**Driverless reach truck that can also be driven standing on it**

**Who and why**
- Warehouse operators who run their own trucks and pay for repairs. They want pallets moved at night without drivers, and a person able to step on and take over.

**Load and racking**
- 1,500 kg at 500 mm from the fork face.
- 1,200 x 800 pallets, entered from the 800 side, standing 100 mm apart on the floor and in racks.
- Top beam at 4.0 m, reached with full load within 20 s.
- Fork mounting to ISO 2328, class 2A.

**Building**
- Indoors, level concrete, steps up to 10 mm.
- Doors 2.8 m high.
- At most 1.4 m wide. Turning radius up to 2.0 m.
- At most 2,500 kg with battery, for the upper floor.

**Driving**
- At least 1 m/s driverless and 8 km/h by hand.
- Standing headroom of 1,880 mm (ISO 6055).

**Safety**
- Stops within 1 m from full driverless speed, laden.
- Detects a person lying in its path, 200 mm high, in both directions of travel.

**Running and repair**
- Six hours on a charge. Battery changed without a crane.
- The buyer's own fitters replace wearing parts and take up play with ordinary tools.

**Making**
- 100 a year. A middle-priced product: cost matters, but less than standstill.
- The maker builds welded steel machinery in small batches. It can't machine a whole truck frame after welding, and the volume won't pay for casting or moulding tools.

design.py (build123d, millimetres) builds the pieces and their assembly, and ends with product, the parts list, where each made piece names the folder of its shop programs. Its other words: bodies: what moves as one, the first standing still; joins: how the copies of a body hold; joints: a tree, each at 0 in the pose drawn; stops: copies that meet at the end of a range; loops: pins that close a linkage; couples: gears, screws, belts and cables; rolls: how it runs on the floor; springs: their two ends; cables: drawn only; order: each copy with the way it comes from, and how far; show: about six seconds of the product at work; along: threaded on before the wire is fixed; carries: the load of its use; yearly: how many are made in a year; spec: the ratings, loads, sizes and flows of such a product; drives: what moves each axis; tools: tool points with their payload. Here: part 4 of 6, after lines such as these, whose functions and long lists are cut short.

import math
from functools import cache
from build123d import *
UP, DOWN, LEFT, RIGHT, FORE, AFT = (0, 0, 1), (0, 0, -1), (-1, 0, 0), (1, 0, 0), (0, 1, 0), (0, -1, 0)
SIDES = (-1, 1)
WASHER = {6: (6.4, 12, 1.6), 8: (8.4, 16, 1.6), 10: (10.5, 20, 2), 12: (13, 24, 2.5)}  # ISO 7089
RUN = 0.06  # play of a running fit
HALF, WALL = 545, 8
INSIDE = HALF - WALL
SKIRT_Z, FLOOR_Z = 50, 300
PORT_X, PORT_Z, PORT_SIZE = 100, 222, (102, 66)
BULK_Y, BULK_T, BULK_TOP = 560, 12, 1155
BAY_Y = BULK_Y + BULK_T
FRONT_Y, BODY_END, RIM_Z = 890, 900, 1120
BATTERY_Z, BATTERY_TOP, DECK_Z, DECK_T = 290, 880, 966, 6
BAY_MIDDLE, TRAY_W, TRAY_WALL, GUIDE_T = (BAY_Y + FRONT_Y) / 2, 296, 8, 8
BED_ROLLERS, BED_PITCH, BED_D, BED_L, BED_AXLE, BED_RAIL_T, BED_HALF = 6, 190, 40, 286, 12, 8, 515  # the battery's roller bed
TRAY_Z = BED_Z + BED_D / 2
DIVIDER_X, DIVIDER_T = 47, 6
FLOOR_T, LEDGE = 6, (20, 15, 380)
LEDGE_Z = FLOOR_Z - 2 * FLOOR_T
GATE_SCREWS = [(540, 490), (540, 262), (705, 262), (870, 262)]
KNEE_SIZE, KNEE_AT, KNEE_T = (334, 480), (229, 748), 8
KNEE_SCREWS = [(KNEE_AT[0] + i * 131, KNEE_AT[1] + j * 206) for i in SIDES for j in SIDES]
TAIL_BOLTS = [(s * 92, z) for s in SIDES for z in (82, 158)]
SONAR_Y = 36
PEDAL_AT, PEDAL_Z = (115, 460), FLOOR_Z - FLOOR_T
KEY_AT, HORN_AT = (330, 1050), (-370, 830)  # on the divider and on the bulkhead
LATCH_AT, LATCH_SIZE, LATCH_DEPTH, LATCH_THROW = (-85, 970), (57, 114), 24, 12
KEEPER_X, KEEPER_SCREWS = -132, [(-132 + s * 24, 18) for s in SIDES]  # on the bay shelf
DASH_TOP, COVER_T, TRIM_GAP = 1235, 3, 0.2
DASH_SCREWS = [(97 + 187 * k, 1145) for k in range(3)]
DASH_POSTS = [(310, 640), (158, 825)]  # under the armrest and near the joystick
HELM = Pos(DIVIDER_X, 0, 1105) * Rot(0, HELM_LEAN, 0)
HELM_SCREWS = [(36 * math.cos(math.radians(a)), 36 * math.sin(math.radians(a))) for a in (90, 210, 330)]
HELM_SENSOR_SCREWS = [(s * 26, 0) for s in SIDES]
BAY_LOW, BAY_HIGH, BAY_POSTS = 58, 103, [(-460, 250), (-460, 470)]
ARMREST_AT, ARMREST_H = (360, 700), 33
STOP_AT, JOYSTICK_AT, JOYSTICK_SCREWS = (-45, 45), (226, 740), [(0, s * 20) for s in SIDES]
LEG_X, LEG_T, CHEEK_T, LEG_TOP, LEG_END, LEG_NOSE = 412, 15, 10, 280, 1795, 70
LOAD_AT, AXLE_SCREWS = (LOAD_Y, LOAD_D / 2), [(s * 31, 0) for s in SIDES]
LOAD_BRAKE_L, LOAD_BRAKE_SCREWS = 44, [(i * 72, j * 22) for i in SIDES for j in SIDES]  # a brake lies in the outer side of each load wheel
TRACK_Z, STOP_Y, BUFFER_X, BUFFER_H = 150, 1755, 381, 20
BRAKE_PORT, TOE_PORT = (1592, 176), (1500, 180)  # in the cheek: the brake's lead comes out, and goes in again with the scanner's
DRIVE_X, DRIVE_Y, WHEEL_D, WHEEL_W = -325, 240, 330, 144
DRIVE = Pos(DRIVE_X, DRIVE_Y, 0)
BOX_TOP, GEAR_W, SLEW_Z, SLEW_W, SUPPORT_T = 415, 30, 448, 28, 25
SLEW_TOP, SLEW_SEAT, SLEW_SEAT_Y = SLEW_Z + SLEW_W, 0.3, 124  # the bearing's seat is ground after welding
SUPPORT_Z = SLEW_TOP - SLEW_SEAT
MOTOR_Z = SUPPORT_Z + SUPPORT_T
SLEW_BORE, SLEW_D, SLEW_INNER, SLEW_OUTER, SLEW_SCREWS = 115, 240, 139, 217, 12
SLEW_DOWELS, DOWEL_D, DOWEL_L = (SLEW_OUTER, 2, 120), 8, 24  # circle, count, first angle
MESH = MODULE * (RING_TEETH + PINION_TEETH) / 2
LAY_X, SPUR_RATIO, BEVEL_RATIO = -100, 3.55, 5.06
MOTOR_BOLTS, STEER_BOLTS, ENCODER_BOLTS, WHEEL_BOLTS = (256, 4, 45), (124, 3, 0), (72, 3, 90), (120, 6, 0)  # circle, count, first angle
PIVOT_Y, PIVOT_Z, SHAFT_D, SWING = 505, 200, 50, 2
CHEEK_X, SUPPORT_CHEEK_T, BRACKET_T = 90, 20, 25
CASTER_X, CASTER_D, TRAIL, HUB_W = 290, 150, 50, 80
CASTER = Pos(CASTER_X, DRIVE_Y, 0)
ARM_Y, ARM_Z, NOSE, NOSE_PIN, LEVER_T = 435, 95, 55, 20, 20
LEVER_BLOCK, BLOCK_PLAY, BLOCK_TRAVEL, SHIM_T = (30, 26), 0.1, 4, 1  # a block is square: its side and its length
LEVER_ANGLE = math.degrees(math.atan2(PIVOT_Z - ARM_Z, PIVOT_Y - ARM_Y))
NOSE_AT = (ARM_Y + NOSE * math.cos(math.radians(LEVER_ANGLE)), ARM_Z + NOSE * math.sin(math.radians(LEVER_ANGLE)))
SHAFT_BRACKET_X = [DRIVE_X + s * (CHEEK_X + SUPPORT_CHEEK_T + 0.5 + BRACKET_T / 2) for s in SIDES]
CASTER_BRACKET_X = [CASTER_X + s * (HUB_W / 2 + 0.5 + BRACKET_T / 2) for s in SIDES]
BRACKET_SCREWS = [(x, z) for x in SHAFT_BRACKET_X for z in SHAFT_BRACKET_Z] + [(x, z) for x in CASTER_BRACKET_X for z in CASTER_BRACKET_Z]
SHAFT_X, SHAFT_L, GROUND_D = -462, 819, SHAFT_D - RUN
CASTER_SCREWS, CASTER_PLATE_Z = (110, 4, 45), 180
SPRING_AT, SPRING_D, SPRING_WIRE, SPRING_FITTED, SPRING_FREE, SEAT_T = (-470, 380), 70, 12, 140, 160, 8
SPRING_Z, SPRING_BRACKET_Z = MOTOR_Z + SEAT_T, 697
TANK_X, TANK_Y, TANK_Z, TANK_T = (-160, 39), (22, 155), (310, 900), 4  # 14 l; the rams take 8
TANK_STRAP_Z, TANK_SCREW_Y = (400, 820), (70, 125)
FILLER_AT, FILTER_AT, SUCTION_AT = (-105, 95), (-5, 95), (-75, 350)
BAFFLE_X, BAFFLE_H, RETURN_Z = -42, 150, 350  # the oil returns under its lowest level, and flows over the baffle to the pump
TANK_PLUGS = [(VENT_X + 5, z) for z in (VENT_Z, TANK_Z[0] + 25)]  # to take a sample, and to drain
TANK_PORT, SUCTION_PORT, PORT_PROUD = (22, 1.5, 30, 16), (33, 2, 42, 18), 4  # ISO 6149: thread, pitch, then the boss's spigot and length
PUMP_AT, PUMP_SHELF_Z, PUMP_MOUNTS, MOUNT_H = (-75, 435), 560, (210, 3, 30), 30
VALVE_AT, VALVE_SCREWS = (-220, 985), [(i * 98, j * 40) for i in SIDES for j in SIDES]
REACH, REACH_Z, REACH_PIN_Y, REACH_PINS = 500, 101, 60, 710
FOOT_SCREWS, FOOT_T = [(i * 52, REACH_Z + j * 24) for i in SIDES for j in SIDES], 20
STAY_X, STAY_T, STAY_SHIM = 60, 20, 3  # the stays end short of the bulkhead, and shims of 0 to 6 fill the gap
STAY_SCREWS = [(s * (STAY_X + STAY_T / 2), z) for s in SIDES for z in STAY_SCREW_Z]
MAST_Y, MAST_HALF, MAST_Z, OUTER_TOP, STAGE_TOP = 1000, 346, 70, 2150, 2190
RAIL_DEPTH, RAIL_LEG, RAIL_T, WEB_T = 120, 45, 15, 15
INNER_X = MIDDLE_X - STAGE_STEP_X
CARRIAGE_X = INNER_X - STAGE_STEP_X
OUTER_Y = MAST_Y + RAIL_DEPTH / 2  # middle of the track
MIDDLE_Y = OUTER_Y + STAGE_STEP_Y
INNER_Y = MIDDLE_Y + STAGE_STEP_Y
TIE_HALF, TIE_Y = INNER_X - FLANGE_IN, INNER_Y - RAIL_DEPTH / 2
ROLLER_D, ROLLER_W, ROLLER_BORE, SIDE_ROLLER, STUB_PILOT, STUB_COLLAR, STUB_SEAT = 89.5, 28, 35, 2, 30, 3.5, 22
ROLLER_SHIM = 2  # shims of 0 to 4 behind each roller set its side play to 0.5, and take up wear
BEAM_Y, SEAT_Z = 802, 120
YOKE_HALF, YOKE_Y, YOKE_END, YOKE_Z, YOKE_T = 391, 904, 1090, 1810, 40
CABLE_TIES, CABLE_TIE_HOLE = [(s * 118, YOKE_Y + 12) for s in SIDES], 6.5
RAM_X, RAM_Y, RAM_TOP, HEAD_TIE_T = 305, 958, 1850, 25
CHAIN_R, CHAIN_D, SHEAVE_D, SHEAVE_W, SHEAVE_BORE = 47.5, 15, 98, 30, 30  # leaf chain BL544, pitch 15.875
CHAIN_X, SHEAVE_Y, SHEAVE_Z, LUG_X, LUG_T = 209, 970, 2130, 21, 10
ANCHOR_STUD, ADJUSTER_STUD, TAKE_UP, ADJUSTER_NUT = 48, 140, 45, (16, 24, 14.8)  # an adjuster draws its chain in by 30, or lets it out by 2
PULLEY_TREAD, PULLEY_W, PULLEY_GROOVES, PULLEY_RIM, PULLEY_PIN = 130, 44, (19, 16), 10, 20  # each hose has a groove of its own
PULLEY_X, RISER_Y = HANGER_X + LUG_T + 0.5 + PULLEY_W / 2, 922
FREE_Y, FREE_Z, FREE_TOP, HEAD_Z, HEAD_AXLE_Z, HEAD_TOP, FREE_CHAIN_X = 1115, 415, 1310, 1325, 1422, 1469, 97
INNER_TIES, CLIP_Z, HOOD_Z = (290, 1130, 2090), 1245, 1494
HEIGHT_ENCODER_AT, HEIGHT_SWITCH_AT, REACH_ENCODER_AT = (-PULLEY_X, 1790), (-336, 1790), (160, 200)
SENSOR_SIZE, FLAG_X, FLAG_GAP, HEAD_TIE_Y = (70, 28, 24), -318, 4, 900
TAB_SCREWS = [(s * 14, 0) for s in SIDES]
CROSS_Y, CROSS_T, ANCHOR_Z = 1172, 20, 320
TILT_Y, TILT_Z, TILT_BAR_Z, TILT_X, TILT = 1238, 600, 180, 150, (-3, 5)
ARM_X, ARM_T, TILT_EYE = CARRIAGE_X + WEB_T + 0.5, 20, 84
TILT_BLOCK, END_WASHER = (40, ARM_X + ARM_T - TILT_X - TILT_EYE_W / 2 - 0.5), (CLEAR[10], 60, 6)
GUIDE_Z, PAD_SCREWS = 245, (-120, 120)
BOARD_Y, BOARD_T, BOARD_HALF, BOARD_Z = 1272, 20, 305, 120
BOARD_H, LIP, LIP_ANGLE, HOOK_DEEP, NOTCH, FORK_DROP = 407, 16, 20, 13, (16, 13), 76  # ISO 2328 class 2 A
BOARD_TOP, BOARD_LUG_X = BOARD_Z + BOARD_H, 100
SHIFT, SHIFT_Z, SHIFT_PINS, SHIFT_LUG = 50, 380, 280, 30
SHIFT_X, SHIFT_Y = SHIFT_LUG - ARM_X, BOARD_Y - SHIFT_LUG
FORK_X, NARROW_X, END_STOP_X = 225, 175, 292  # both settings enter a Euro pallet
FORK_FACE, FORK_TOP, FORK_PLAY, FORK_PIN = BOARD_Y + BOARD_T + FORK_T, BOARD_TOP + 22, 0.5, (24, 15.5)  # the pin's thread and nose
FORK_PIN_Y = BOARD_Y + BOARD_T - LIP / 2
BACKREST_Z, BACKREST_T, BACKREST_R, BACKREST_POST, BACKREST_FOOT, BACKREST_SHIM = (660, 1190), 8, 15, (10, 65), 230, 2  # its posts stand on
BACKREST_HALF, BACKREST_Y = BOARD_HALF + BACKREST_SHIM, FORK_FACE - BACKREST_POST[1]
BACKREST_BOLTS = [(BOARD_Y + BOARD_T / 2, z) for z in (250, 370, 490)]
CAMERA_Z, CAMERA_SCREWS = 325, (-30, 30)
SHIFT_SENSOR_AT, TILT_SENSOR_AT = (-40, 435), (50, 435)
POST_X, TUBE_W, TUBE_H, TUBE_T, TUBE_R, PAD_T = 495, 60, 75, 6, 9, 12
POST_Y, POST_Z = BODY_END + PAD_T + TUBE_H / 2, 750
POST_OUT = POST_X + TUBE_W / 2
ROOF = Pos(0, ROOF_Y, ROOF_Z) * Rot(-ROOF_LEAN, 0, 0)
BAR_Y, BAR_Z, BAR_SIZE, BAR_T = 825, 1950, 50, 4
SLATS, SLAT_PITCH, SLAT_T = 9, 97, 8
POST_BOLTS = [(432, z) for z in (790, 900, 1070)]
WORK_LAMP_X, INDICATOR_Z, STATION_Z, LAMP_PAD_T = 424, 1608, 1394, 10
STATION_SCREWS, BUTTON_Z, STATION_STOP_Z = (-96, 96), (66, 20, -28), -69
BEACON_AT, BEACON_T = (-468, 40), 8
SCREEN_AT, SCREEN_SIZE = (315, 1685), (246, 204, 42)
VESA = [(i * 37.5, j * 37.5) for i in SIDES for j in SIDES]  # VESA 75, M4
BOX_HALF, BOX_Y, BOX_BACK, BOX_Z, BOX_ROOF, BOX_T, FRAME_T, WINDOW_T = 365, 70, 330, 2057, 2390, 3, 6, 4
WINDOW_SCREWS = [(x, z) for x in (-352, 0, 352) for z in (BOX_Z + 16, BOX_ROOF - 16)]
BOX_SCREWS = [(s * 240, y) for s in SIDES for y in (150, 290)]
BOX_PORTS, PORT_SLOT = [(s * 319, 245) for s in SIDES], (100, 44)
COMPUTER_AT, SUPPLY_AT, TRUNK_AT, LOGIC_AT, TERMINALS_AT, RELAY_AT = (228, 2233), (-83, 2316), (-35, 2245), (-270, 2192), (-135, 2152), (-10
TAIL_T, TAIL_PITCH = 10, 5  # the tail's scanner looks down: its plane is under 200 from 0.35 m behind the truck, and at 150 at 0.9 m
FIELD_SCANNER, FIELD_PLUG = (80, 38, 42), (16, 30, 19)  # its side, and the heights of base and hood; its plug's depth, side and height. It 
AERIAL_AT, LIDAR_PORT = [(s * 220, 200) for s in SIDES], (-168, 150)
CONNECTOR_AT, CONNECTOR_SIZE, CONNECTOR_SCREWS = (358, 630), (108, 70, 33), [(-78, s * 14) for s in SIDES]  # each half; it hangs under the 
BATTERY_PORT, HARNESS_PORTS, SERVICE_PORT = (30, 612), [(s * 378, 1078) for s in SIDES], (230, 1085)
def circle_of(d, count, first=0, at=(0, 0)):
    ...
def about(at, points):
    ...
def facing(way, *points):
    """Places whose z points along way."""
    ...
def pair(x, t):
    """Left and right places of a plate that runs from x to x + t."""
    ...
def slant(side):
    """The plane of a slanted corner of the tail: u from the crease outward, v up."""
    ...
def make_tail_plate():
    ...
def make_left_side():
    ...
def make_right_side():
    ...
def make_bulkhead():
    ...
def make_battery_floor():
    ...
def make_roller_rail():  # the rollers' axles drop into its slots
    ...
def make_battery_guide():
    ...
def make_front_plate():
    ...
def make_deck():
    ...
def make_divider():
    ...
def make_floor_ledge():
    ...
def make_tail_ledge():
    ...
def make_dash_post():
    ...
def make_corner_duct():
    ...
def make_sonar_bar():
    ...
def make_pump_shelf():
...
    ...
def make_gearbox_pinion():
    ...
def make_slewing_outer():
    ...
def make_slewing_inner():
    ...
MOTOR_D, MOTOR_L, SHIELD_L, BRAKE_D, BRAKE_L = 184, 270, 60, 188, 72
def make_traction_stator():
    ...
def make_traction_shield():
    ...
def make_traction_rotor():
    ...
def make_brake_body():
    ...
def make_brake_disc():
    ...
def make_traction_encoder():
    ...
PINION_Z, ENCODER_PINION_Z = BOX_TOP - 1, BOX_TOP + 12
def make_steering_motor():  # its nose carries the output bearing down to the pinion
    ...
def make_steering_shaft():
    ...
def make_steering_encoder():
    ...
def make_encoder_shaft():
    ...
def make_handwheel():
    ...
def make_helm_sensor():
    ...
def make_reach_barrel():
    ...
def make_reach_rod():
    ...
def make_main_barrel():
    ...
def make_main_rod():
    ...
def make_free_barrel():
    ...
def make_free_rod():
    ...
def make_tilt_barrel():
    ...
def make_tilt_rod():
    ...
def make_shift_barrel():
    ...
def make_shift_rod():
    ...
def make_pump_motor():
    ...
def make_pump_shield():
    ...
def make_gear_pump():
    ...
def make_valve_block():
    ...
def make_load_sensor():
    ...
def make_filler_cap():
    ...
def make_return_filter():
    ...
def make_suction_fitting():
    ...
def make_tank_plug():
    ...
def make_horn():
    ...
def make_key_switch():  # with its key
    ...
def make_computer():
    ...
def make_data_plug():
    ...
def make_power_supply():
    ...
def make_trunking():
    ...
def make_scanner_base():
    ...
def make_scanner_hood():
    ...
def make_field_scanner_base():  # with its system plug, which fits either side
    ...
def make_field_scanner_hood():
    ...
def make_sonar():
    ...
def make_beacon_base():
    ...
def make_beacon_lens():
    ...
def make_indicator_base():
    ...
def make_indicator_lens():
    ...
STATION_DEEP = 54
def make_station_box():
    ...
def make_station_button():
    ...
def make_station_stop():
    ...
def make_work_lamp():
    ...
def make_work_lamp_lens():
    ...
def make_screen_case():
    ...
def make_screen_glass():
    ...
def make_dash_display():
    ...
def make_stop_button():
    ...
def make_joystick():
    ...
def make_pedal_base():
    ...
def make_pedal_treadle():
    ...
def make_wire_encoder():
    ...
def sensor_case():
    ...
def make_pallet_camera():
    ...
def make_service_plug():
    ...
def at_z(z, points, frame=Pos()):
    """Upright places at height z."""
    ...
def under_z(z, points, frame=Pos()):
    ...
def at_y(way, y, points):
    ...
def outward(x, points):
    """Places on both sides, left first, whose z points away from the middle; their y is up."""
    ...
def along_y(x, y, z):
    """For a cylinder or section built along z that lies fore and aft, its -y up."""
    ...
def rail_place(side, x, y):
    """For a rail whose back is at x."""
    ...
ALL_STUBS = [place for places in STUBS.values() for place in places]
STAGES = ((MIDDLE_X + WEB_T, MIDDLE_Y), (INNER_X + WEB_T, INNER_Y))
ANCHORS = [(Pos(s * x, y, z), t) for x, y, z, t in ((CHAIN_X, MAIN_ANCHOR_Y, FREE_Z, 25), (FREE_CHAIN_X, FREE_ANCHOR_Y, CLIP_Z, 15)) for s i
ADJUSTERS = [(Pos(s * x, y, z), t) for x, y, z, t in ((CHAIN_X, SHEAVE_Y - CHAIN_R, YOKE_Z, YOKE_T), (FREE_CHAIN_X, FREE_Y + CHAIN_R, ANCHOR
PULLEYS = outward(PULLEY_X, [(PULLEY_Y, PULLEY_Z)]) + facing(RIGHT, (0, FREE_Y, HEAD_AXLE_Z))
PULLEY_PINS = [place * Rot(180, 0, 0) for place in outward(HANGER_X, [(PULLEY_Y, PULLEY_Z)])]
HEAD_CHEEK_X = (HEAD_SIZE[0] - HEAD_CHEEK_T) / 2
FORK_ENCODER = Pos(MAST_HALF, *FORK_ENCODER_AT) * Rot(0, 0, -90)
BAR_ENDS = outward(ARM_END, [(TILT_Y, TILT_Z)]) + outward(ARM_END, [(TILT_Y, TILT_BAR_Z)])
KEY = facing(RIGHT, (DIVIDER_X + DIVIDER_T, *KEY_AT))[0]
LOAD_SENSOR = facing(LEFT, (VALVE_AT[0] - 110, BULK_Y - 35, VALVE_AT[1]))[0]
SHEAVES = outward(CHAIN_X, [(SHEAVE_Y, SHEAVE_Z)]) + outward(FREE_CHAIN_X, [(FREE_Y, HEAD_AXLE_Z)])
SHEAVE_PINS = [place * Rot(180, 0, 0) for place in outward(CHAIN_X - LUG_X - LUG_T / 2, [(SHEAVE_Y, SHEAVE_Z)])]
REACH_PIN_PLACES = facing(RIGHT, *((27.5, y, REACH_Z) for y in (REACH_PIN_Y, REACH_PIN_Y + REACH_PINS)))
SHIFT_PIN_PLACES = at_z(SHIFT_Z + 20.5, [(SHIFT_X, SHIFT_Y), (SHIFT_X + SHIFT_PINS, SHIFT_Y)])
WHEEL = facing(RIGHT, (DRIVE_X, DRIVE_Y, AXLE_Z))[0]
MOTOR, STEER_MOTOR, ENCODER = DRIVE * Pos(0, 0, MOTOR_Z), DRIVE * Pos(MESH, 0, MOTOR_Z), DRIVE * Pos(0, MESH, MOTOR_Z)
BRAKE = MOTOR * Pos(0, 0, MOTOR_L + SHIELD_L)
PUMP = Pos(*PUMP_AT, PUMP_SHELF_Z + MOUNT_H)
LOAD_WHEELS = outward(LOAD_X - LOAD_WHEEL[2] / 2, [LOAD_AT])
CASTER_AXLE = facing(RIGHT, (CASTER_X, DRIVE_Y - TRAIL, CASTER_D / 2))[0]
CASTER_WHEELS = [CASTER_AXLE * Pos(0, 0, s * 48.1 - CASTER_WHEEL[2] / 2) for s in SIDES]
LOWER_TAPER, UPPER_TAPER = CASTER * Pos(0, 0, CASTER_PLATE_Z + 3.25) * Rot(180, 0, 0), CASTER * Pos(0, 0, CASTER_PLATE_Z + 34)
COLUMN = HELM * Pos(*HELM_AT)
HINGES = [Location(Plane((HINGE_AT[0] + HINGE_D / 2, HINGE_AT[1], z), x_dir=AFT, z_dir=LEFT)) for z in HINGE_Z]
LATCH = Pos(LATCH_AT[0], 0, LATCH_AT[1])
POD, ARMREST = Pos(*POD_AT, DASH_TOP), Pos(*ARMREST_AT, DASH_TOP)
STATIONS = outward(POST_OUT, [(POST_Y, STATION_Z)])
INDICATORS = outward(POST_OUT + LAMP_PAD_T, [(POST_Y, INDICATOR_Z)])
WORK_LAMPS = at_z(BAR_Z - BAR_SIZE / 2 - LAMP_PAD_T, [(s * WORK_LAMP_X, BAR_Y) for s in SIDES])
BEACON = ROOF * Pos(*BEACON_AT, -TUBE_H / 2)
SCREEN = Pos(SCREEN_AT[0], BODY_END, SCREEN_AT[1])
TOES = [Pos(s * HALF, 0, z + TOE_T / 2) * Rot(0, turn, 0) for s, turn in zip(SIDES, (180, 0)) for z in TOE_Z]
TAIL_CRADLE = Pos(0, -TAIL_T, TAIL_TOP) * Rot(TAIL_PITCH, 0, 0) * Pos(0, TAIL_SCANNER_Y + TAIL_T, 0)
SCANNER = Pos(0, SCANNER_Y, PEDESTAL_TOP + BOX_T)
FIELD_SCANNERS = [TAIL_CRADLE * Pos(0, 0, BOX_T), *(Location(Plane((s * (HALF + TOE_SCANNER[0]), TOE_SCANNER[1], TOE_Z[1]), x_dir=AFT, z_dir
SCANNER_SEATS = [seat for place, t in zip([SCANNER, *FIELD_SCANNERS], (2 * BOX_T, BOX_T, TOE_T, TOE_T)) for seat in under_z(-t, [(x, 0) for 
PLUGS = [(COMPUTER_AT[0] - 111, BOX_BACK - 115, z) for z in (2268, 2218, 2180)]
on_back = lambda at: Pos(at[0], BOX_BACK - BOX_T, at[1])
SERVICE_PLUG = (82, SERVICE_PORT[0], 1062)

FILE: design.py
TANK_PORTS = at_z(TANK_Z[1], [FILLER_AT, FILTER_AT]) + at_y(AFT, TANK_Y[0], TANK_PLUGS) + at_y(FORE, TANK_Y[1], [SUCTION_AT])
PORT_FACES = [place * Pos(0, 0, PORT_PROUD) for place in TANK_PORTS]
CONNECTOR = Pos(*CONNECTOR_AT, DECK_Z - DECK_T)
POST_SEATS = at_y(FORE, BODY_END + PAD_T, [(s * x, z) for s in SIDES for x, z in POST_BOLTS])
DASH_SEATS = at_y(AFT, BULK_Y - COVER_T - 1.2, DASH_SCREWS)  # the dash's wall gives 1 mm and lies on the bulkhead there

if __name__ == "__main__":
    assembly = Compound(children=[
        Pos(0, BULK_Y, 0) * make_bulkhead(),  # Bulkhead-1
        Pos() * make_tail_plate(),  # Tail plate-1
        Pos(-HALF, 0, 0) * make_left_side(),  # Left side-1
        Pos(INSIDE, 0, 0) * make_right_side(),  # Right side-1
        Pos(0, 0, LEG_TOP) * make_battery_floor(),  # Battery floor-1
        *[Pos(0, BAY_MIDDLE + s * (BED_L / 2 + 1 + BED_RAIL_T / 2), 0) * make_roller_rail() for s in SIDES],  # Roller rail
        *[Pos(0, y, TRAY_Z + 35) * make_battery_guide() for y in (BAY_Y + GUIDE_T / 2, FRONT_Y - GUIDE_T / 2)],  # Battery guide
        Pos(0, FRONT_Y, 0) * make_front_plate(),  # Front plate-1
        Pos(0, 0, DECK_Z - DECK_T) * make_deck(),  # Deck-1
        Pos(DIVIDER_X, 0, 0) * make_divider(),  # Divider-1
        *[along_y(x, 170, LEDGE_Z - LEDGE[1] / 2) * make_floor_ledge() for x in (DIVIDER_X + DIVIDER_T + LEDGE[0] / 2, INSIDE - LEDGE[0] / 2)],  # Floor ledge
        Pos(0, 0, LEDGE_Z) * make_tail_ledge(),  # Tail ledge-1
        *[place * make_dash_post() for place in at_z(DECK_Z, DASH_POSTS)],  # Dash post
        Pos(0, 0, LEDGE_Z) * make_corner_duct(),  # Corner duct-1
        Pos() * make_sonar_bar(),  # Sonar bar-1
        Pos(0, 0, PUMP_SHELF_Z - 10) * make_pump_shelf(),  # Pump shelf-1
        Pos(0, 0, SPRING_BRACKET_Z) * make_spring_bracket(),  # Spring bracket-1
        HELM * make_bay_shelf(),  # Bay shelf-1
        *[place * make_leg_web() for place in pair(LEG_X, LEG_T)],  # Leg web
        *[place * make_leg_cheek() for place in pair(HALF - CHEEK_T, CHEEK_T)],  # Leg cheek
        *[place * make_leg_cover() for place in pair(LEG_X, HALF - LEG_X)],  # Leg cover
        *[along_y(s * LEG_X, BAY_Y, TRACK_Z) * Rot(0, 0, s * 90) * make_leg_track() for s in SIDES],  # Leg track
        Pos(0, 0, SKIRT_Z) * make_leg_tie(),  # Leg tie-1
        *[place * make_toe_guard() for place in TOES],  # Toe guard
        *[along_y(s * BUFFER_X, STOP_Y, TRACK_Z) * make_track_stop() for s in SIDES],  # Track stop
        *[place * Rot(180, 0, 0) * cap_screw(10, 45) for place in outward(BUFFER_X - 16, [(STOP_Y + 12.5, TRACK_Z + k * 25) for k in SIDES])],  # Track stop screw
        *[place * buffer(30, BUFFER_H, 10) for way, y in ((FORE, BAY_Y), (AFT, STOP_Y)) for place in at_y(way, y, [(s * BUFFER_X, TRACK_Z) for s in SIDES])],  # Reach buffer
        *[place * make_load_wheel_centre() for place in LOAD_WHEELS],  # Load wheel centre
        *[place * wheel_tread(*LOAD_WHEEL) for place in LOAD_WHEELS],  # Load wheel tread
        *[place * wheel_bearings(*LOAD_WHEEL) for place in LOAD_WHEELS],  # Load wheel bearings
        *[place * make_load_brake() for place in outward(HALF - CHEEK_T, [LOAD_AT])],  # Load wheel brake
        *[place * button_screw(8, 20) for place in outward(HALF, about(LOAD_AT, LOAD_BRAKE_SCREWS))],  # Load brake screw
        *[place * make_load_axle() for place in outward(HALF, [LOAD_AT])],  # Load axle
        *[place * button_screw(8, 16) for place in outward(HALF + 6, about(LOAD_AT, AXLE_SCREWS))],  # Axle screw
        # covers
        Pos() * make_door(),  # Door-1
        *[place * make_hinge_pintle() for place in HINGES],  # Hinge pintle
        *[place * make_hinge_ring() for place in HINGES],  # Hinge ring
        *[place * make_hinge_socket() for place in HINGES],  # Hinge socket
        LATCH * make_latch_case(),  # Latch case-1
        LATCH * make_latch_bolt(),  # Latch bolt-1
        LATCH * make_latch_clamp(),  # Latch clamp-1
        LATCH * facing(FORE, (0, LATCH_DEPTH + 2.5, 0))[0] * button_screw(6, 12),  # Latch screw-1
        HELM * make_latch_keeper(),  # Latch keeper-1
        *[place * button_screw(5, 10) for place in at_z(4, KEEPER_SCREWS, HELM)],  # Keeper screw
        Pos(0, 0, LEDGE_Z) * make_floor_plate(),  # Floor plate-1
        Pos(0, 0, LEDGE_Z + FLOOR_T) * make_floor_mat(),  # Floor mat-1
        Pos(*PEDAL_AT, PEDAL_Z) * make_pedal_base(),  # Pedal base-1
        Pos(*PEDAL_AT, PEDAL_Z) * make_pedal_treadle(),  # Pedal treadle-1
        *[place * button_screw(6, 12) for place in under_z(LEDGE_Z, about(PEDAL_AT, [(0, s * 40) for s in SIDES]))],  # Pedal screw
        Pos(0, BULK_Y, 0) * make_knee_panel(),  # Knee panel-1
        *[place * ring(*WASHER[10]) for place in at_y(AFT, BULK_Y - KNEE_T, KNEE_SCREWS)],  # Knee panel washer
        *[place * button_screw(10, 20) for place in at_y(AFT, BULK_Y - KNEE_T - WASHER[10][2], KNEE_SCREWS)],  # Knee panel screw
        facing(AFT, (214, BULK_Y, 1066))[0] * make_data_plate(),  # Data plate-1
        slant(1).location * Pos(70, 267) * make_number_plate(),  # Number plate-1
        *[place * make_battery_gate() for place in pair(HALF, 4)],  # Battery gate
        *[place * button_screw(8, 12) for place in outward(HALF + 4, GATE_SCREWS)],  # Gate screw
        Pos(INSIDE - 39, 330, 932) * make_side_pad(),  # Side pad-1
        Pos() * make_dash(),  # Dash-1
        *[place * buffer(30, BUFFER_H, 10) for place in at_z(DASH_TOP - COVER_T - BUFFER_H, DASH_POSTS)],  # Dash buffer
        *[place * ring(*WASHER[6]) for place in DASH_SEATS + at_z(BAY_HIGH, BAY_POSTS, HELM)],  # Cover washer
        *[place * Pos(0, 0, WASHER[6][2]) * button_screw(6, 16) for place in DASH_SEATS],  # Dash screw
        POD * make_display_pod(),  # Display pod-1
        POD * POD_FACE.location * make_dash_display(),  # Dash display-1
        ARMREST * make_armrest(),  # Armrest-1
        ARMREST * Pos(*STOP_AT, ARMREST_H) * make_stop_button(),  # Stop button-1
        ARMREST * Pos(*STOP_AT, ARMREST_H - COVER_T - 6) * nut(22, 26, 6),  # Stop button nut-1
        Pos(*JOYSTICK_AT, DASH_TOP) * make_joystick(),  # Joystick-1
        *[place * cap_screw(4, 10) for place in under_z(DASH_TOP - COVER_T, about(JOYSTICK_AT, JOYSTICK_SCREWS))],  # Joystick screw
        HELM * make_bay_cover(),  # Bay cover-1
        *[place * standoff(6, 10, BAY_HIGH - COVER_T, 8) for place in at_z(0, BAY_POSTS, HELM)],  # Cover post
        *[place * button_screw(6, 12) for place in at_z(BAY_HIGH + WASHER[6][2], BAY_POSTS, HELM)],  # Cover screw
        Pos(*SERVICE_PLUG) * make_service_plug(),  # Service plug-1
        KEY * make_key_switch(),  # Key switch-1
        KEY * Pos(0, 0, -DIVIDER_T - 6) * nut(22, 26, 6),  # Key switch nut-1
        at_y(AFT, BULK_Y, [HORN_AT])[0] * make_horn(),  # Horn-1
        # grommets
        facing(RIGHT, (DIVIDER_X + DIVIDER_T, *SERVICE_PORT))[0] * grommet(16, DIVIDER_T),  # Service grommet-1
        facing(FORE, (0, SONAR_Y + 3, PORT_Z))[0] * grommet(16, 3),  # Tail grommet-1
        under_z(LEDGE_Z, [PEDAL_AT])[0] * grommet(12, FLOOR_T),  # Pedal grommet-1
        *[place * grommet(16, CHEEK_T) for place in outward(HALF, [BRAKE_PORT, TOE_PORT])],  # Toe grommet
        *[place * grommet(56, DECK_T) for place in at_z(DECK_Z, [BATTERY_PORT]) + at_y(FORE, BODY_END, HARNESS_PORTS)],  # Harness grommet
        Pos(*LIDAR_PORT, BOX_ROOF) * grommet(20, BOX_T),  # Sensor grommet-1
        facing(AFT, (0, BOARD_Y, CAMERA_Z))[0] * grommet(20, BOX_T),  # Sensor grommet-2
        *[place * make_slot_grommet() for place in at_z(BOX_Z + BOX_T, BOX_PORTS)],  # Slot grommet
        # helm
        COLUMN * make_helm_housing(),  # Helm housing-1
        *[place * cap_screw(6, 16) for place in at_z(8, HELM_SCREWS, COLUMN)],  # Helm screw
        *[COLUMN * Pos(0, 0, z) * ring(20.4, 32, 9) for z in (0, 36)],  # Helm bearing outer ring
        *[COLUMN * Pos(0, 0, z) * ring(15, 20.4, 9) for z in (0, 36)],  # Helm bearing inner ring
        COLUMN * make_helm_shaft(),  # Helm shaft-1
        COLUMN * Pos(0, 0, -1.05) * circlip(15),  # Helm circlip-1
        COLUMN * make_handwheel(),  # Handwheel-1
        COLUMN * facing(RIGHT, (-18, 0, 72))[0] * spring_pin(5, 1, 36),  # Handwheel pin-1
        COLUMN * Pos(0, 0, -6) * make_helm_sensor(),  # Helm sensor-1
        *[place * cap_screw(4, 10) for place in under_z(-11, HELM_SENSOR_SCREWS, COLUMN)],  # Helm sensor screw
        # tail
        Pos() * make_tail_bracket(),  # Tail bracket-1
        TAIL_CRADLE * make_tail_cradle(),  # Tail cradle-1
        *[place * ring(*WASHER[8]) for place in at_y(AFT, -TAIL_T, TAIL_BOLTS)],  # Tail washer
        *[place * hex_bolt(8, 20) for place in at_y(AFT, -TAIL_T - WASHER[8][2], TAIL_BOLTS)],  # Tail bolt
        *[place * make_sonar() for place in at_y(AFT, SONAR_Y, [(s * PORT_X, PORT_Z) for s in SIDES])],  # Sonar
        *[place * nut(32, 36, 4) for place in at_y(FORE, SONAR_Y + 3, [(s * PORT_X, PORT_Z) for s in SIDES])],  # Sonar nut
        *[place * make_field_scanner_base() for place in FIELD_SCANNERS],  # Safety scanner base
        *[place * Pos(0, 0, FIELD_SCANNER[1]) * make_field_scanner_hood() for place in FIELD_SCANNERS],  # Safety scanner hood
        SCANNER * make_scanner_base(),  # Scanner base-1
        SCANNER * Pos(0, 0, 46) * make_scanner_hood(),  # Scanner hood-1
        *[place * cap_screw(5, 12) for place in SCANNER_SEATS],  # Scanner screw
        # suspension
        DRIVE * Pos(0, 0, SUPPORT_Z) * make_support_plate(),  # Support plate-1
        *[Pos(DRIVE_X, 0, 0) * place * make_support_cheek() for place in pair(CHEEK_X, SUPPORT_CHEEK_T)],  # Support cheek
        Pos(SHAFT_X, PIVOT_Y, PIVOT_Z) * make_cross_shaft(),  # Cross shaft-1
        *[Pos(x, 0, 0) * make_shaft_bracket() for x in SHAFT_BRACKET_X],  # Shaft bracket
        *[Pos(x, 0, 0) * make_caster_bracket() for x in CASTER_BRACKET_X],  # Caster bracket
        *[facing(RIGHT, (x - BRACKET_T / 2, PIVOT_Y, PIVOT_Z))[0] * ring(SHAFT_D + RUN, 55, BRACKET_T) for x in SHAFT_BRACKET_X + CASTER_BRACKET_X],  # Shaft bush
        *[place * ring(SHAFT_D + RUN, 55, BRACKET_T) for x in (ARM_X - 0.5 - BRACKET_T, BOARD_LUG_X - BRACKET_T / 2) for place in outward(x, [(TILT_Y, TILT_Z)])],  # Shaft bush
        *[facing(RIGHT, (x - 10, ARM_Y, ARM_Z))[0] * ring(30, 34, 20) for x in CASTER_BRACKET_X],  # Caster bush
        *[place * cap_screw(12, 30) for place in at_y(FORE, BAY_Y, BRACKET_SCREWS)],  # Bracket screw
        *[place * shim_pack(BRACKET_T, 12, SHIM_T) for place in at_y(AFT, BULK_Y, BRACKET_SCREWS)],  # Bracket shim
        facing(RIGHT, (CASTER_X, PIVOT_Y, PIVOT_Z))[0] * make_lever_hub(),  # Lever hub-1
        *[Pos(CASTER_X, 0, 0) * place * make_lever() for place in pair(14, LEVER_T)],  # Lever
        Pos(CASTER_X, PIVOT_Y, PIVOT_Z - 40) * spring_pin(16, 3, 80),  # Lever pin-1
        facing(RIGHT, (CASTER_X - HUB_W / 2, *NOSE_AT))[0] * ring(0, NOSE_PIN, HUB_W),  # Caster arm pin-1
        *[facing(RIGHT, (CASTER_X, *NOSE_AT))[0] * Rot(0, 0, LEVER_ANGLE) * Pos(0, 0, s * 26.5 - LEVER_BLOCK[1] / 2) * make_lever_block() for s in SIDES],  # Lever block
        Pos(*SPRING_AT, MOTOR_Z) * make_spring_seat(),  # Spring seat-1
        facing(DOWN, (*SPRING_AT, SPRING_Z + SPRING_FITTED + SEAT_T))[0] * make_spring_seat(),  # Spring seat-2
        Pos(*SPRING_AT, SPRING_Z) * make_spring(),  # Spring-1
        Pos(*SPRING_AT, SPRING_Z + SPRING_FITTED + SEAT_T - 4 + 90) * hex_bolt(20, 90),  # Spring bolt-1
        Pos(*SPRING_AT, SPRING_BRACKET_Z + 20) * nut(20, 30, 18),  # Spring lock nut-1
        # caster
        Pos(CASTER_X, 0, 0) * make_caster_web(),  # Caster web-1
        CASTER * Pos(0, 0, CASTER_PLATE_Z) * make_caster_plate(),  # Caster plate-1
        facing(RIGHT, (CASTER_X, ARM_Y, ARM_Z))[0] * make_caster_shaft(),  # Caster shaft-1
        CASTER * Pos(0, 0, CASTER_PLATE_Z - 12) * make_caster_housing(),  # Caster housing-1
        *[place * cap_screw(10, 30) for place in at_z(CASTER_PLATE_Z + 20, circle_of(*CASTER_SCREWS), CASTER)],  # Caster screw
        LOWER_TAPER * taper_cup(*BEARING_30207),  # Lower swivel cup-1
        LOWER_TAPER * taper_cone(*BEARING_30207),  # Lower swivel cone-1
        UPPER_TAPER * taper_cup(*BEARING_30206),  # Upper swivel cup-1
        UPPER_TAPER * taper_cone(*BEARING_30206),  # Upper swivel cone-1
        UPPER_TAPER * Pos(0, 0, BEARING_30206[2]) * nut(30, 46, 10),  # Swivel nut-1
        CASTER * Pos(0, 0, CASTER_PLATE_Z - 25.5) * make_swivel_seal(),  # Swivel seal-1
        CASTER * Pos(0, 0, CASTER_PLATE_Z + 50) * make_swivel_cap(),  # Swivel cap-1
        CASTER * Pos(0, 0, 153) * make_caster_stem(),  # Caster stem-1
        CASTER * make_caster_block(),  # Caster block-1
        CASTER_AXLE * make_caster_axle(),  # Caster axle-1
        *[place * wheel_centre(*CASTER_WHEEL) for place in CASTER_WHEELS],  # Caster wheel centre
        *[place * wheel_tread(*CASTER_WHEEL) for place in CASTER_WHEELS],  # Caster wheel tread
        *[place * wheel_bearings(*CASTER_WHEEL) for place in CASTER_WHEELS],  # Caster wheel bearings
        *[CASTER_AXLE * Pos(0, 0, s * 78.85 - 0.6) * circlip(20) for s in SIDES],  # Caster circlip
        # drive unit
        DRIVE * Pos(0, 0, SLEW_Z) * make_slewing_outer(),  # Slewing outer ring-1
        DRIVE * Pos(0, 0, SLEW_Z) * make_slewing_inner(),  # Slewing inner ring-1
        *[place * cap_screw(8, 35) for place in under_z(SLEW_Z + 9, circle_of(SLEW_OUTER, SLEW_SCREWS, 15), DRIVE)],  # Outer ring screw
        *[place * ring(0, DOWEL_D, DOWEL_L) for place in at_z(SLEW_TOP - 10, circle_of(*SLEW_DOWELS), DRIVE)],  # Slewing dowel
        *[place * cap_screw(8, 70) for place in at_z(SLEW_TOP - 9, circle_of(SLEW_INNER, SLEW_SCREWS), DRIVE)],  # Inner ring screw
        DRIVE * Pos(0, 0, BOX_TOP) * make_ring_gear(),  # Ring gear-1
        DRIVE * make_gearbox_case(),  # Gearbox case-1
        WHEEL * make_gearbox_axle(),  # Gearbox axle-1
        DRIVE * Pos(LAY_X, 0, 0) * make_gearbox_layshaft(),  # Gearbox layshaft-1
        DRIVE * make_gearbox_pinion(),  # Gearbox pinion-1
        WHEEL * make_drive_rim(),  # Drive wheel rim-1
        WHEEL * tyre(WHEEL_D, RIM_D, WHEEL_W, 18),  # Drive wheel tyre-1
        *[place * hex_bolt(12, 35) for place in at_z(20, circle_of(*WHEEL_BOLTS), WHEEL)],  # Wheel bolt
        MOTOR * make_traction_stator(),  # Traction stator-1
        MOTOR * Pos(0, 0, MOTOR_L) * make_traction_shield(),  # Traction end shield-1
        MOTOR * make_traction_rotor(),  # Traction rotor-1
        BRAKE * make_brake_body(),  # Brake body-1
        BRAKE * make_brake_disc(),  # Brake disc-1
        BRAKE * Pos(0, 0, BRAKE_L) * make_traction_encoder(),  # Traction encoder-1
        *[place * cap_screw(12, 40) for place in at_z(18, circle_of(*MOTOR_BOLTS), MOTOR)],  # Motor bolt
        STEER_MOTOR * make_steering_motor(),  # Steering motor-1
        STEER_MOTOR * make_steering_shaft(),  # Steering shaft-1
        *[place * cap_screw(8, 30) for place in at_z(12, circle_of(*STEER_BOLTS), STEER_MOTOR)],  # Steering motor screw
        DRIVE * Pos(MESH, 0, PINION_Z) * make_pinion(),  # Pinion-1
        DRIVE * Pos(MESH, 0, PINION_Z - 2) * ring(8.4, 24, 2),  # Pinion washer-1
        under_z(PINION_Z - 2, [(MESH, 0)], DRIVE)[0] * cap_screw(8, 20),  # Pinion screw-1
        ENCODER * make_steering_encoder(),  # Steering encoder-1
        ENCODER * Rot(0, 0, 90) * make_encoder_shaft(),  # Encoder shaft-1
        *[place * cap_screw(5, 16) for place in at_z(5, circle_of(*ENCODER_BOLTS), ENCODER)],  # Encoder screw
        DRIVE * Pos(0, MESH, ENCODER_PINION_Z) * Rot(0, 0, 90) * make_encoder_pinion(),  # Encoder pinion-1
        DRIVE * Pos(0, MESH, ENCODER_PINION_Z - 1) * ring(4.3, 16, 1),  # Encoder washer-1
        under_z(ENCODER_PINION_Z - 1, [(0, MESH)], DRIVE)[0] * cap_screw(4, 10),  # Encoder pinion screw-1
        # hydraulics
        Pos() * make_tank_shell(),  # Tank shell-1
        Pos() * make_tank_back(),  # Tank back-1
        Pos(BAFFLE_X, 0, 0) * make_tank_baffle(),  # Tank baffle-1
        *[Pos(TANK_X[1], 0, z) * make_tank_strap() for z in TANK_STRAP_Z],  # Tank strap
        *[place * button_screw(6, 12) for place in facing(RIGHT, *((DIVIDER_X + DIVIDER_T, y, z) for y in TANK_SCREW_Y for z in TANK_STRAP_Z))],  # Tank screw
        *[place * make_tank_boss() for place in TANK_PORTS[:4]],  # Tank boss
        TANK_PORTS[4] * make_suction_boss(),  # Suction boss-1
        PORT_FACES[0] * make_filler_cap(),  # Filler cap-1
        PORT_FACES[1] * make_return_filter(),  # Return filter-1
        *[place * make_tank_plug() for place in PORT_FACES[2:4]],  # Tank plug
        PORT_FACES[4] * make_suction_fitting(),  # Suction fitting-1
        *[place * buffer(40, MOUNT_H, 10, 10) for place in at_z(PUMP_SHELF_Z, circle_of(*PUMP_MOUNTS, PUMP_AT))],  # Pump mount
        PUMP * make_pump_motor(),  # Pump motor-1
        PUMP * Pos(0, 0, 255) * make_pump_shield(),  # Pump end shield-1
        PUMP * make_gear_pump(),  # Gear pump-1
        *[place * cap_screw(8, 20) for place in at_z(12, circle_of(*PUMP_MOUNTS), PUMP)],  # Pump screw
        Pos(VALVE_AT[0], BULK_Y, VALVE_AT[1]) * make_valve_block(),  # Valve block-1
        LOAD_SENSOR * make_load_sensor(),  # Load sensor-1
        *[place * cap_screw(8, 80) for place in at_y(AFT, BULK_Y - 70, about(VALVE_AT, VALVE_SCREWS))],  # Valve screw
        Pos(0, WALL, 0) * make_cylinder_foot(),  # Cylinder foot-1
        *[place * button_screw(10, 20) for place in at_y(AFT, 0, FOOT_SCREWS)],  # Foot screw
        *[Pos(s * (STAY_X + STAY_T / 2), 0, 0) * make_cylinder_stay() for s in SIDES],  # Cylinder stay
        *[place * shim_pack(STAY_T, 10, STAY_SHIM) for place in at_y(AFT, BULK_Y, STAY_SCREWS)],  # Stay shim

        *[place * cap_screw(10, 30) for place in at_y(FORE, BAY_Y, STAY_SCREWS)],  # Stay screw
        *[facing(RIGHT, (s * 21.5, y, REACH_Z))[0] * Rot(0, 0, turn) * make_cylinder_lug() for y, turn in ((REACH_PIN_Y, 180), (REACH_PIN_Y + REACH_PINS, 0)) for s in SIDES],  # Cylinder lug
        along_y(0, REACH_PIN_Y, REACH_Z) * make_reach_barrel(),  # Reach barrel-1
        along_y(0, REACH_PIN_Y, REACH_Z) * make_reach_rod(),  # Reach rod-1
        *[place * make_reach_pin() for place in REACH_PIN_PLACES],  # Reach pin
        *[place * Pos(0, 0, -REACH_GRIP - 1.25) * circlip(25) for place in REACH_PIN_PLACES],  # Reach circlip
        # reach carriage and outer mast
        *[place * make_reach_side() for place in pair(MAST_HALF, WEB_T)],  # Reach side
        Pos(0, BEAM_Y, 0) * make_reach_beam(),  # Reach beam-1
        Pos() * make_hose_tray(),  # Hose tray-1
        Pos(0, 0, SEAT_Z) * make_ram_seat(),  # Ram seat-1
        *[rail_place(s, MAST_HALF, OUTER_Y) * make_outer_rail() for s in SIDES],  # Outer rail
        Pos(0, 0, YOKE_Z) * make_mast_yoke(),  # Mast yoke-1
        *[Pos(s * PULLEY_X, YOKE_Y, YOKE_Z - YOKE_T / 2) * make_mast_strap() for s in SIDES],  # Mast strap
        *[place * make_cable_tie() for place in at_z(YOKE_Z, CABLE_TIES)],  # Cable tie
        *[place * make_roller_stub() for place in ALL_STUBS],  # Roller stub
        *[place * Pos(0, 0, STUB_COLLAR) * ring(ROLLER_BORE + 0.1, 45, ROLLER_SHIM) for place in ALL_STUBS],  # Roller shim
        *[place * Pos(0, 0, STUB_COLLAR + ROLLER_SHIM) * make_mast_roller() for place in ALL_STUBS],  # Mast roller
        *[Pos(s * RAM_X, RAM_Y, SEAT_Z) * make_main_barrel() for s in SIDES],  # Main barrel
        *[Pos(s * RAM_X, RAM_Y, SEAT_Z) * make_main_rod() for s in SIDES],  # Main rod
        *[place * cap_screw(16, 45) for place in under_z(SEAT_Z - 20, [(s * RAM_X, RAM_Y) for s in SIDES]) + at_z(STAGE_TOP + HEAD_TIE_T, [(s * RAM_X, RAM_Y) for s in SIDES]) + under_z(FREE_Z - 25, [(0, FREE_Y)])],  # Ram bolt
        *[place * chain_anchor(ANCHOR_STUD) for place, t in ANCHORS],  # Chain anchor
        *[place * Pos(0, 0, -t) * Rot(180, 0, 0) * lock_nut(16) for place, t in ANCHORS],  # Anchor nut
        *[place * Pos(0, 0, TAKE_UP) * chain_anchor(ADJUSTER_STUD) for place, t in ADJUSTERS],  # Chain adjuster
        *[place * nut(*ADJUSTER_NUT) for place, t in ADJUSTERS],  # Adjuster top nut
        *[place * Pos(0, 0, -t - ADJUSTER_NUT[2]) * nut(*ADJUSTER_NUT) for place, t in ADJUSTERS],  # Adjuster nut
        *[place * Pos(0, 0, -t - 2 * ADJUSTER_NUT[2]) * nut(*ADJUSTER_NUT) for place, t in ADJUSTERS],  # Adjuster lock nut
        Pos(HEIGHT_ENCODER_AT[0], YOKE_Y, HEIGHT_ENCODER_AT[1]) * make_wire_encoder(),  # Wire encoder-1
        Pos(REACH_ENCODER_AT[0], BAY_Y, REACH_ENCODER_AT[1]) * Rot(0, 0, 180) * make_wire_encoder(),  # Wire encoder-2
        FORK_ENCODER * make_wire_encoder(),  # Wire encoder-3
        Pos(HEIGHT_SWITCH_AT[0], YOKE_Y, HEIGHT_SWITCH_AT[1]) * sensor_case(),  # Height switch-1
        *[place * cap_screw(5, 10) for place in at_y(AFT, YOKE_Y - 4, about(HEIGHT_ENCODER_AT, TAB_SCREWS) + about(HEIGHT_SWITCH_AT, TAB_SCREWS)) + at_y(FORE, BAY_Y + 4, about(REACH_ENCODER_AT, TAB_SCREWS))],  # Sensor screw
        *[FORK_ENCODER * place * cap_screw(5, 10) for place in at_y(AFT, -4, TAB_SCREWS)],  # Sensor screw
        *[place * cap_screw(5, 10) for place in at_y(AFT, BOARD_Y - 4, BOARD_SENSOR_SCREWS)],  # Sensor screw
        # middle and inner stages
        *[rail_place(-1, x, y) * make_left_rail() for x, y in STAGES],  # Left rail
        *[rail_place(1, x, y) * make_right_rail() for x, y in STAGES],  # Right rail
        *[Pos(0, INNER_Y, STAGE_TOP) * place * make_carriage_stop() for place in pair(INNER_X - 30, 30)],  # Carriage stop
        Pos(0, MIDDLE_Y - RAIL_DEPTH / 2, 0) * make_foot_tie(),  # Foot tie-1
        Pos(0, 0, STAGE_TOP) * make_head_tie(),  # Head tie-1
        Pos(FLAG_X, 0, 0) * make_switch_flag(),  # Switch flag-1
        *[Pos(s * (CHAIN_X - LUG_X), SHEAVE_Y, SHEAVE_Z) * make_sheave_lug() for s in SIDES],  # Sheave lug
        *[Pos(s * (CHAIN_X + LUG_X), SHEAVE_Y, SHEAVE_Z) * make_pulley_hanger() for s in SIDES],  # Pulley hanger
        *[place * make_pulley_pin() for place in PULLEY_PINS],  # Pulley pin
        *[place * make_hose_pulley() for place in PULLEYS[:2]],  # Hose pulley
        *[place * Pos(0, 0, -PULLEY_GRIP - 1.25) * circlip(PULLEY_PIN) for place in PULLEY_PINS],  # Pulley circlip
        *[place * make_sheave() for place in SHEAVES],  # Sheave
        *[place * Pos(0, 0, -SHEAVE_W / 2) * ring(SHEAVE_BORE, 34, SHEAVE_W) for place in SHEAVES],  # Sheave bush
        *[place * make_sheave_pin() for place in SHEAVE_PINS],  # Sheave pin
        *[place * Pos(0, 0, -SHEAVE_GRIP - 1.55) * circlip(30) for place in SHEAVE_PINS],  # Sheave circlip
        *[Pos(0, TIE_Y + RAIL_T, z) * make_inner_tie() for z in INNER_TIES],  # Inner tie
        Pos(0, 0, FREE_Z) * make_ram_shelf(),  # Ram shelf-1
        Pos(0, 0, CLIP_Z) * make_ram_clip(),  # Ram clip-1
        Pos(0, TIE_Y, 0) * make_hose_stay(),  # Hose stay-1
        Pos(0, FREE_Y, FREE_Z) * make_free_barrel(),  # Free barrel-1
        Pos(0, FREE_Y, FREE_Z) * make_free_rod(),  # Free rod-1
        Pos(0, FREE_Y, HEAD_Z) * make_chain_head(),  # Chain head-1
        facing(RIGHT, (0, FREE_Y, HEAD_AXLE_Z))[0] * make_head_axle(),  # Head axle-1
        *[Pos(s * HEAD_CHEEK_X, FREE_Y, HEAD_AXLE_Z) * make_head_cheek() for s in SIDES],  # Head cheek
        PULLEYS[2] * make_head_pulley(),  # Head pulley-1
        *[Pos(s * HEAD_CHEEK_X, FREE_Y, HEAD_AXLE_Z + 19.9 + 25) * set_screw(8, 25) for s in SIDES],  # Head set screw
        Pos(0, FREE_Y, HEAD_AXLE_Z) * make_chain_hood(),  # Chain hood-1
        *[Pos(0, FREE_Y, HEAD_AXLE_Z) * place * make_head_guard() for place in pair(48, 3)],  # Head guard
        *[place * button_screw(10, 20) for place in outward(AXLE_HALF + 3, [(FREE_Y, HEAD_AXLE_Z)])],  # Hood screw
        # lift carriage, tilt frame and forks
        *[place * make_carriage_side() for place in pair(CARRIAGE_X, WEB_T)],  # Carriage side
        Pos(0, CROSS_Y, 0) * make_lower_cross_bar(),  # Lower cross bar-1
        Pos(0, CROSS_Y, 0) * make_upper_cross_bar(),  # Upper cross bar-1
        Pos(0, 0, ANCHOR_Z) * make_anchor_bar(),  # Anchor bar-1
        *[Pos(0, TILT_Y, TILT_Z) * place * make_pivot_lug() for place in pair(ARM_X - 0.5 - BRACKET_T, BRACKET_T)],  # Pivot lug
        *[along_y(s * TILT_X, CROSS_Y, TILT_BAR_Z) * make_tilt_barrel() for s in SIDES],  # Tilt barrel
        *[along_y(s * TILT_X, CROSS_Y, TILT_BAR_Z) * make_tilt_rod() for s in SIDES],  # Tilt rod
        *[place * cap_screw(12, 40) for place in at_y(FORE, CROSS_Y + CROSS_T, TILT_SCREWS)],  # Tilt cylinder screw
        Pos(0, TILT_Y, TILT_BAR_Z) * make_tilt_bar(),  # Tilt bar-1
        *[Pos(s * TILT_X, TILT_Y, TILT_BAR_Z + 15 + 8) * set_screw(8, 8) for s in SIDES],  # Tilt bar set screw
        *[place * make_tilt_block() for place in outward(ARM_X + ARM_T - TILT_BLOCK[1], [(TILT_Y, TILT_BAR_Z)])],  # Tilt block
        *[place * make_end_washer() for place in BAR_ENDS],  # End washer
        *[place * Pos(0, 0, END_WASHER[2]) * hex_bolt(10, 25) for place in BAR_ENDS],  # End bolt
        Pos(0, TILT_Y, TILT_Z) * make_tilt_shaft(),  # Tilt shaft-1
        *[Pos(0, TILT_Y, TILT_Z) * place * make_tilt_arm() for place in pair(ARM_X, ARM_T)],  # Tilt arm
        *[place * make_tilt_eye() for place in outward(ARM_X, [(TILT_Y, TILT_Z)])],  # Tilt eye
        *[Pos(s * (ARM_X + ARM_T / 2), TILT_Y, TILT_Z + SHAFT_D / 2 + 16) * set_screw(10, 16) for s in SIDES],  # Tilt shaft set screw
        Pos(0, GUIDE_Y, GUIDE_Z) * make_guide_bar(),  # Guide bar-1
        facing(FORE, (0, GUIDE_Y + 6, GUIDE_Z))[0] * make_wear_pad(),  # Wear pad-1
        *[place * make_pad_screw() for place in at_y(FORE, GUIDE_Y + 5.52, [(x, GUIDE_Z) for x in PAD_SCREWS])],  # Pad screw
        *[Pos(x, SHIFT_Y, SHIFT_Z + s * 15.5) * Rot(0, 0, turn) * make_shift_lug() for x, turn in ((SHIFT_X, 180), (SHIFT_X + SHIFT_PINS, 90)) for s in SIDES],  # Shift lug
        Location(Plane((SHIFT_X, SHIFT_Y, SHIFT_Z), x_dir=UP, z_dir=RIGHT)) * make_shift_barrel(),  # Shift barrel-1
        Location(Plane((SHIFT_X, SHIFT_Y, SHIFT_Z), x_dir=UP, z_dir=RIGHT)) * make_shift_rod(),  # Shift rod-1
        *[place * make_shift_pin() for place in SHIFT_PIN_PLACES],  # Shift pin
        *[place * Pos(0, 0, -SHIFT_GRIP - 1.05) * circlip(16) for place in SHIFT_PIN_PLACES],  # Shift circlip
        Pos(0, BOARD_Y, 0) * make_fork_board(),  # Fork board-1
        *[Pos(0, TILT_Y, TILT_Z) * place * make_board_lug() for place in pair(BOARD_LUG_X - BRACKET_T / 2, BRACKET_T)],  # Board lug
        *[place * make_board_hook() for place in pair(BOARD_LUG_X - 10, 20)],  # Board hook
        *[Pos(s * FORK_X, 0, 0) * make_fork() for s in SIDES],  # Fork
        *[Pos(s * FORK_X, FORK_PIN_Y, FORK_TOP) * make_fork_pin() for s in SIDES],  # Index pin
        *[Pos(s * END_STOP_X, LIP_Y + LIP / 2, BOARD_TOP) * cap_screw(8, 16) for s in SIDES],  # End stop screw
        Pos(SHIFT_SENSOR_AT[0], BOARD_Y, SHIFT_SENSOR_AT[1]) * sensor_case(),  # Shift sensor-1
        Pos(TILT_SENSOR_AT[0], BOARD_Y, TILT_SENSOR_AT[1]) * sensor_case(),  # Tilt sensor-1
        Pos() * make_backrest(),  # Backrest-1
        *[place * make_backrest_post() for place in pair(BACKREST_HALF, BACKREST_POST[0])],  # Backrest post
        *[place * shim_pack(BOARD_T, 10, BACKREST_SHIM) for place in outward(BOARD_HALF, BACKREST_BOLTS)],  # Backrest shim
        *[place * hex_bolt(10, 30) for place in outward(BACKREST_HALF + BACKREST_POST[0], BACKREST_BOLTS)],  # Backrest bolt
        Pos(0, BOARD_Y + BOARD_T, CAMERA_Z) * make_pallet_camera(),  # Pallet camera-1
        *[place * cap_screw(5, 30) for place in at_y(AFT, BOARD_Y, [(x, CAMERA_Z) for x in CAMERA_SCREWS])],  # Camera screw
        # overhead guard
        Pos() * make_guard_hoop(),  # Guard hoop-1
        *[Pos(0, BODY_END + PAD_T / 2, 0) * Rot(0, 0, turn) * make_post_pad() for turn in (180, 0)],  # Post pad
        *[place * ring(*WASHER[12]) for place in POST_SEATS],  # Post washer
        *[place * Pos(0, 0, WASHER[12][2]) * hex_bolt(12, 25) for place in POST_SEATS],  # Post bolt
        Pos(0, BAR_Y, BAR_Z) * make_guard_bar(),  # Guard bar-1
        *[Pos((k - SLATS // 2) * SLAT_PITCH, 0, 0) * make_slat() for k in range(SLATS)],  # Slat
        Pos(0, 0, BOX_Z) * make_cabinet_deck(),  # Cabinet deck-1
        ROOF * Pos(0, 0, -TUBE_H / 2) * make_roof_stay(),  # Roof stay-1
        BEACON * make_beacon_plate(),  # Beacon plate-1
        BEACON * facing(DOWN, (0, 0, -BEACON_T))[0] * make_beacon_base(),  # Beacon base-1
        BEACON * facing(DOWN, (0, 0, -BEACON_T - 14))[0] * make_beacon_lens(),  # Beacon lens-1
        SCREEN * make_screen_arm(),  # Screen arm-1
        SCREEN * make_screen_case(),  # Screen case-1
        SCREEN * make_screen_glass(),  # Screen glass-1
        *[place * cap_screw(4, 20) for place in at_y(FORE, BODY_END + PAD_T, about(SCREEN_AT, VESA))],  # Screen screw
        *[place * make_lamp_pad() for place in WORK_LAMPS + outward(POST_OUT, [(POST_Y, INDICATOR_Z)])],  # Lamp pad
        *[place * make_indicator_base() for place in INDICATORS],  # Indicator base
        *[place * Pos(0, 0, 10) * make_indicator_lens() for place in INDICATORS],  # Indicator lens
        *[place * make_station_box() for place in STATIONS],  # Station box
        *[place * Pos(0, BUTTON_Z[0], STATION_DEEP) * make_station_button() for place in STATIONS],  # Start button
        *[place * Pos(0, BUTTON_Z[1], STATION_DEEP) * make_station_button() for place in STATIONS],  # Reset button
        *[place * Pos(0, BUTTON_Z[2], STATION_DEEP) * make_station_button() for place in STATIONS],  # Pause button
        *[place * Pos(0, STATION_STOP_Z, STATION_DEEP) * make_station_stop() for place in STATIONS],  # Station stop
        *[place * Pos(0, z, 5) * cap_screw(4, 10) for place in STATIONS for z in STATION_SCREWS],  # Station screw
        *[place * make_work_lamp() for place in WORK_LAMPS],  # Work lamp
        *[place * make_work_lamp_lens() for place in WORK_LAMPS],  # Work lamp lens
        # cabinet
        Pos() * make_cabinet_shell(),  # Cabinet shell-1
        Pos() * make_cabinet_back(),  # Cabinet back-1
        Pos(0, BOX_Y, 0) * make_cabinet_frame(),  # Cabinet frame-1
        Pos(0, 0, BOX_ROOF) * make_roof_shield(),  # Roof shield-1
        *[place * button_screw(6, 20) for place in under_z(BOX_Z - 6, BOX_SCREWS)],  # Cabinet screw
        *[place * lock_nut(6) for place in at_z(BOX_Z + BOX_T, BOX_SCREWS) + under_z(BOX_ROOF - BOX_T, AERIAL_AT)],  # Cabinet nut
        Pos(0, BOX_Y, 0) * make_window(),  # Window-1
        *[place * ring(*WASHER[6]) for place in at_y(AFT, BOX_Y - WINDOW_T, WINDOW_SCREWS)],  # Window washer
        *[place * button_screw(6, 12) for place in at_y(AFT, BOX_Y - WINDOW_T - WASHER[6][2], WINDOW_SCREWS)],  # Window screw
        on_back(COMPUTER_AT) * make_computer(),  # Computer-1
        *[place * make_data_plug() for place in facing(LEFT, *PLUGS)],  # Data plug
        on_back(SUPPLY_AT) * make_power_supply(),  # Power supply-1
        on_back(TRUNK_AT) * make_trunking(),  # Trunking-1
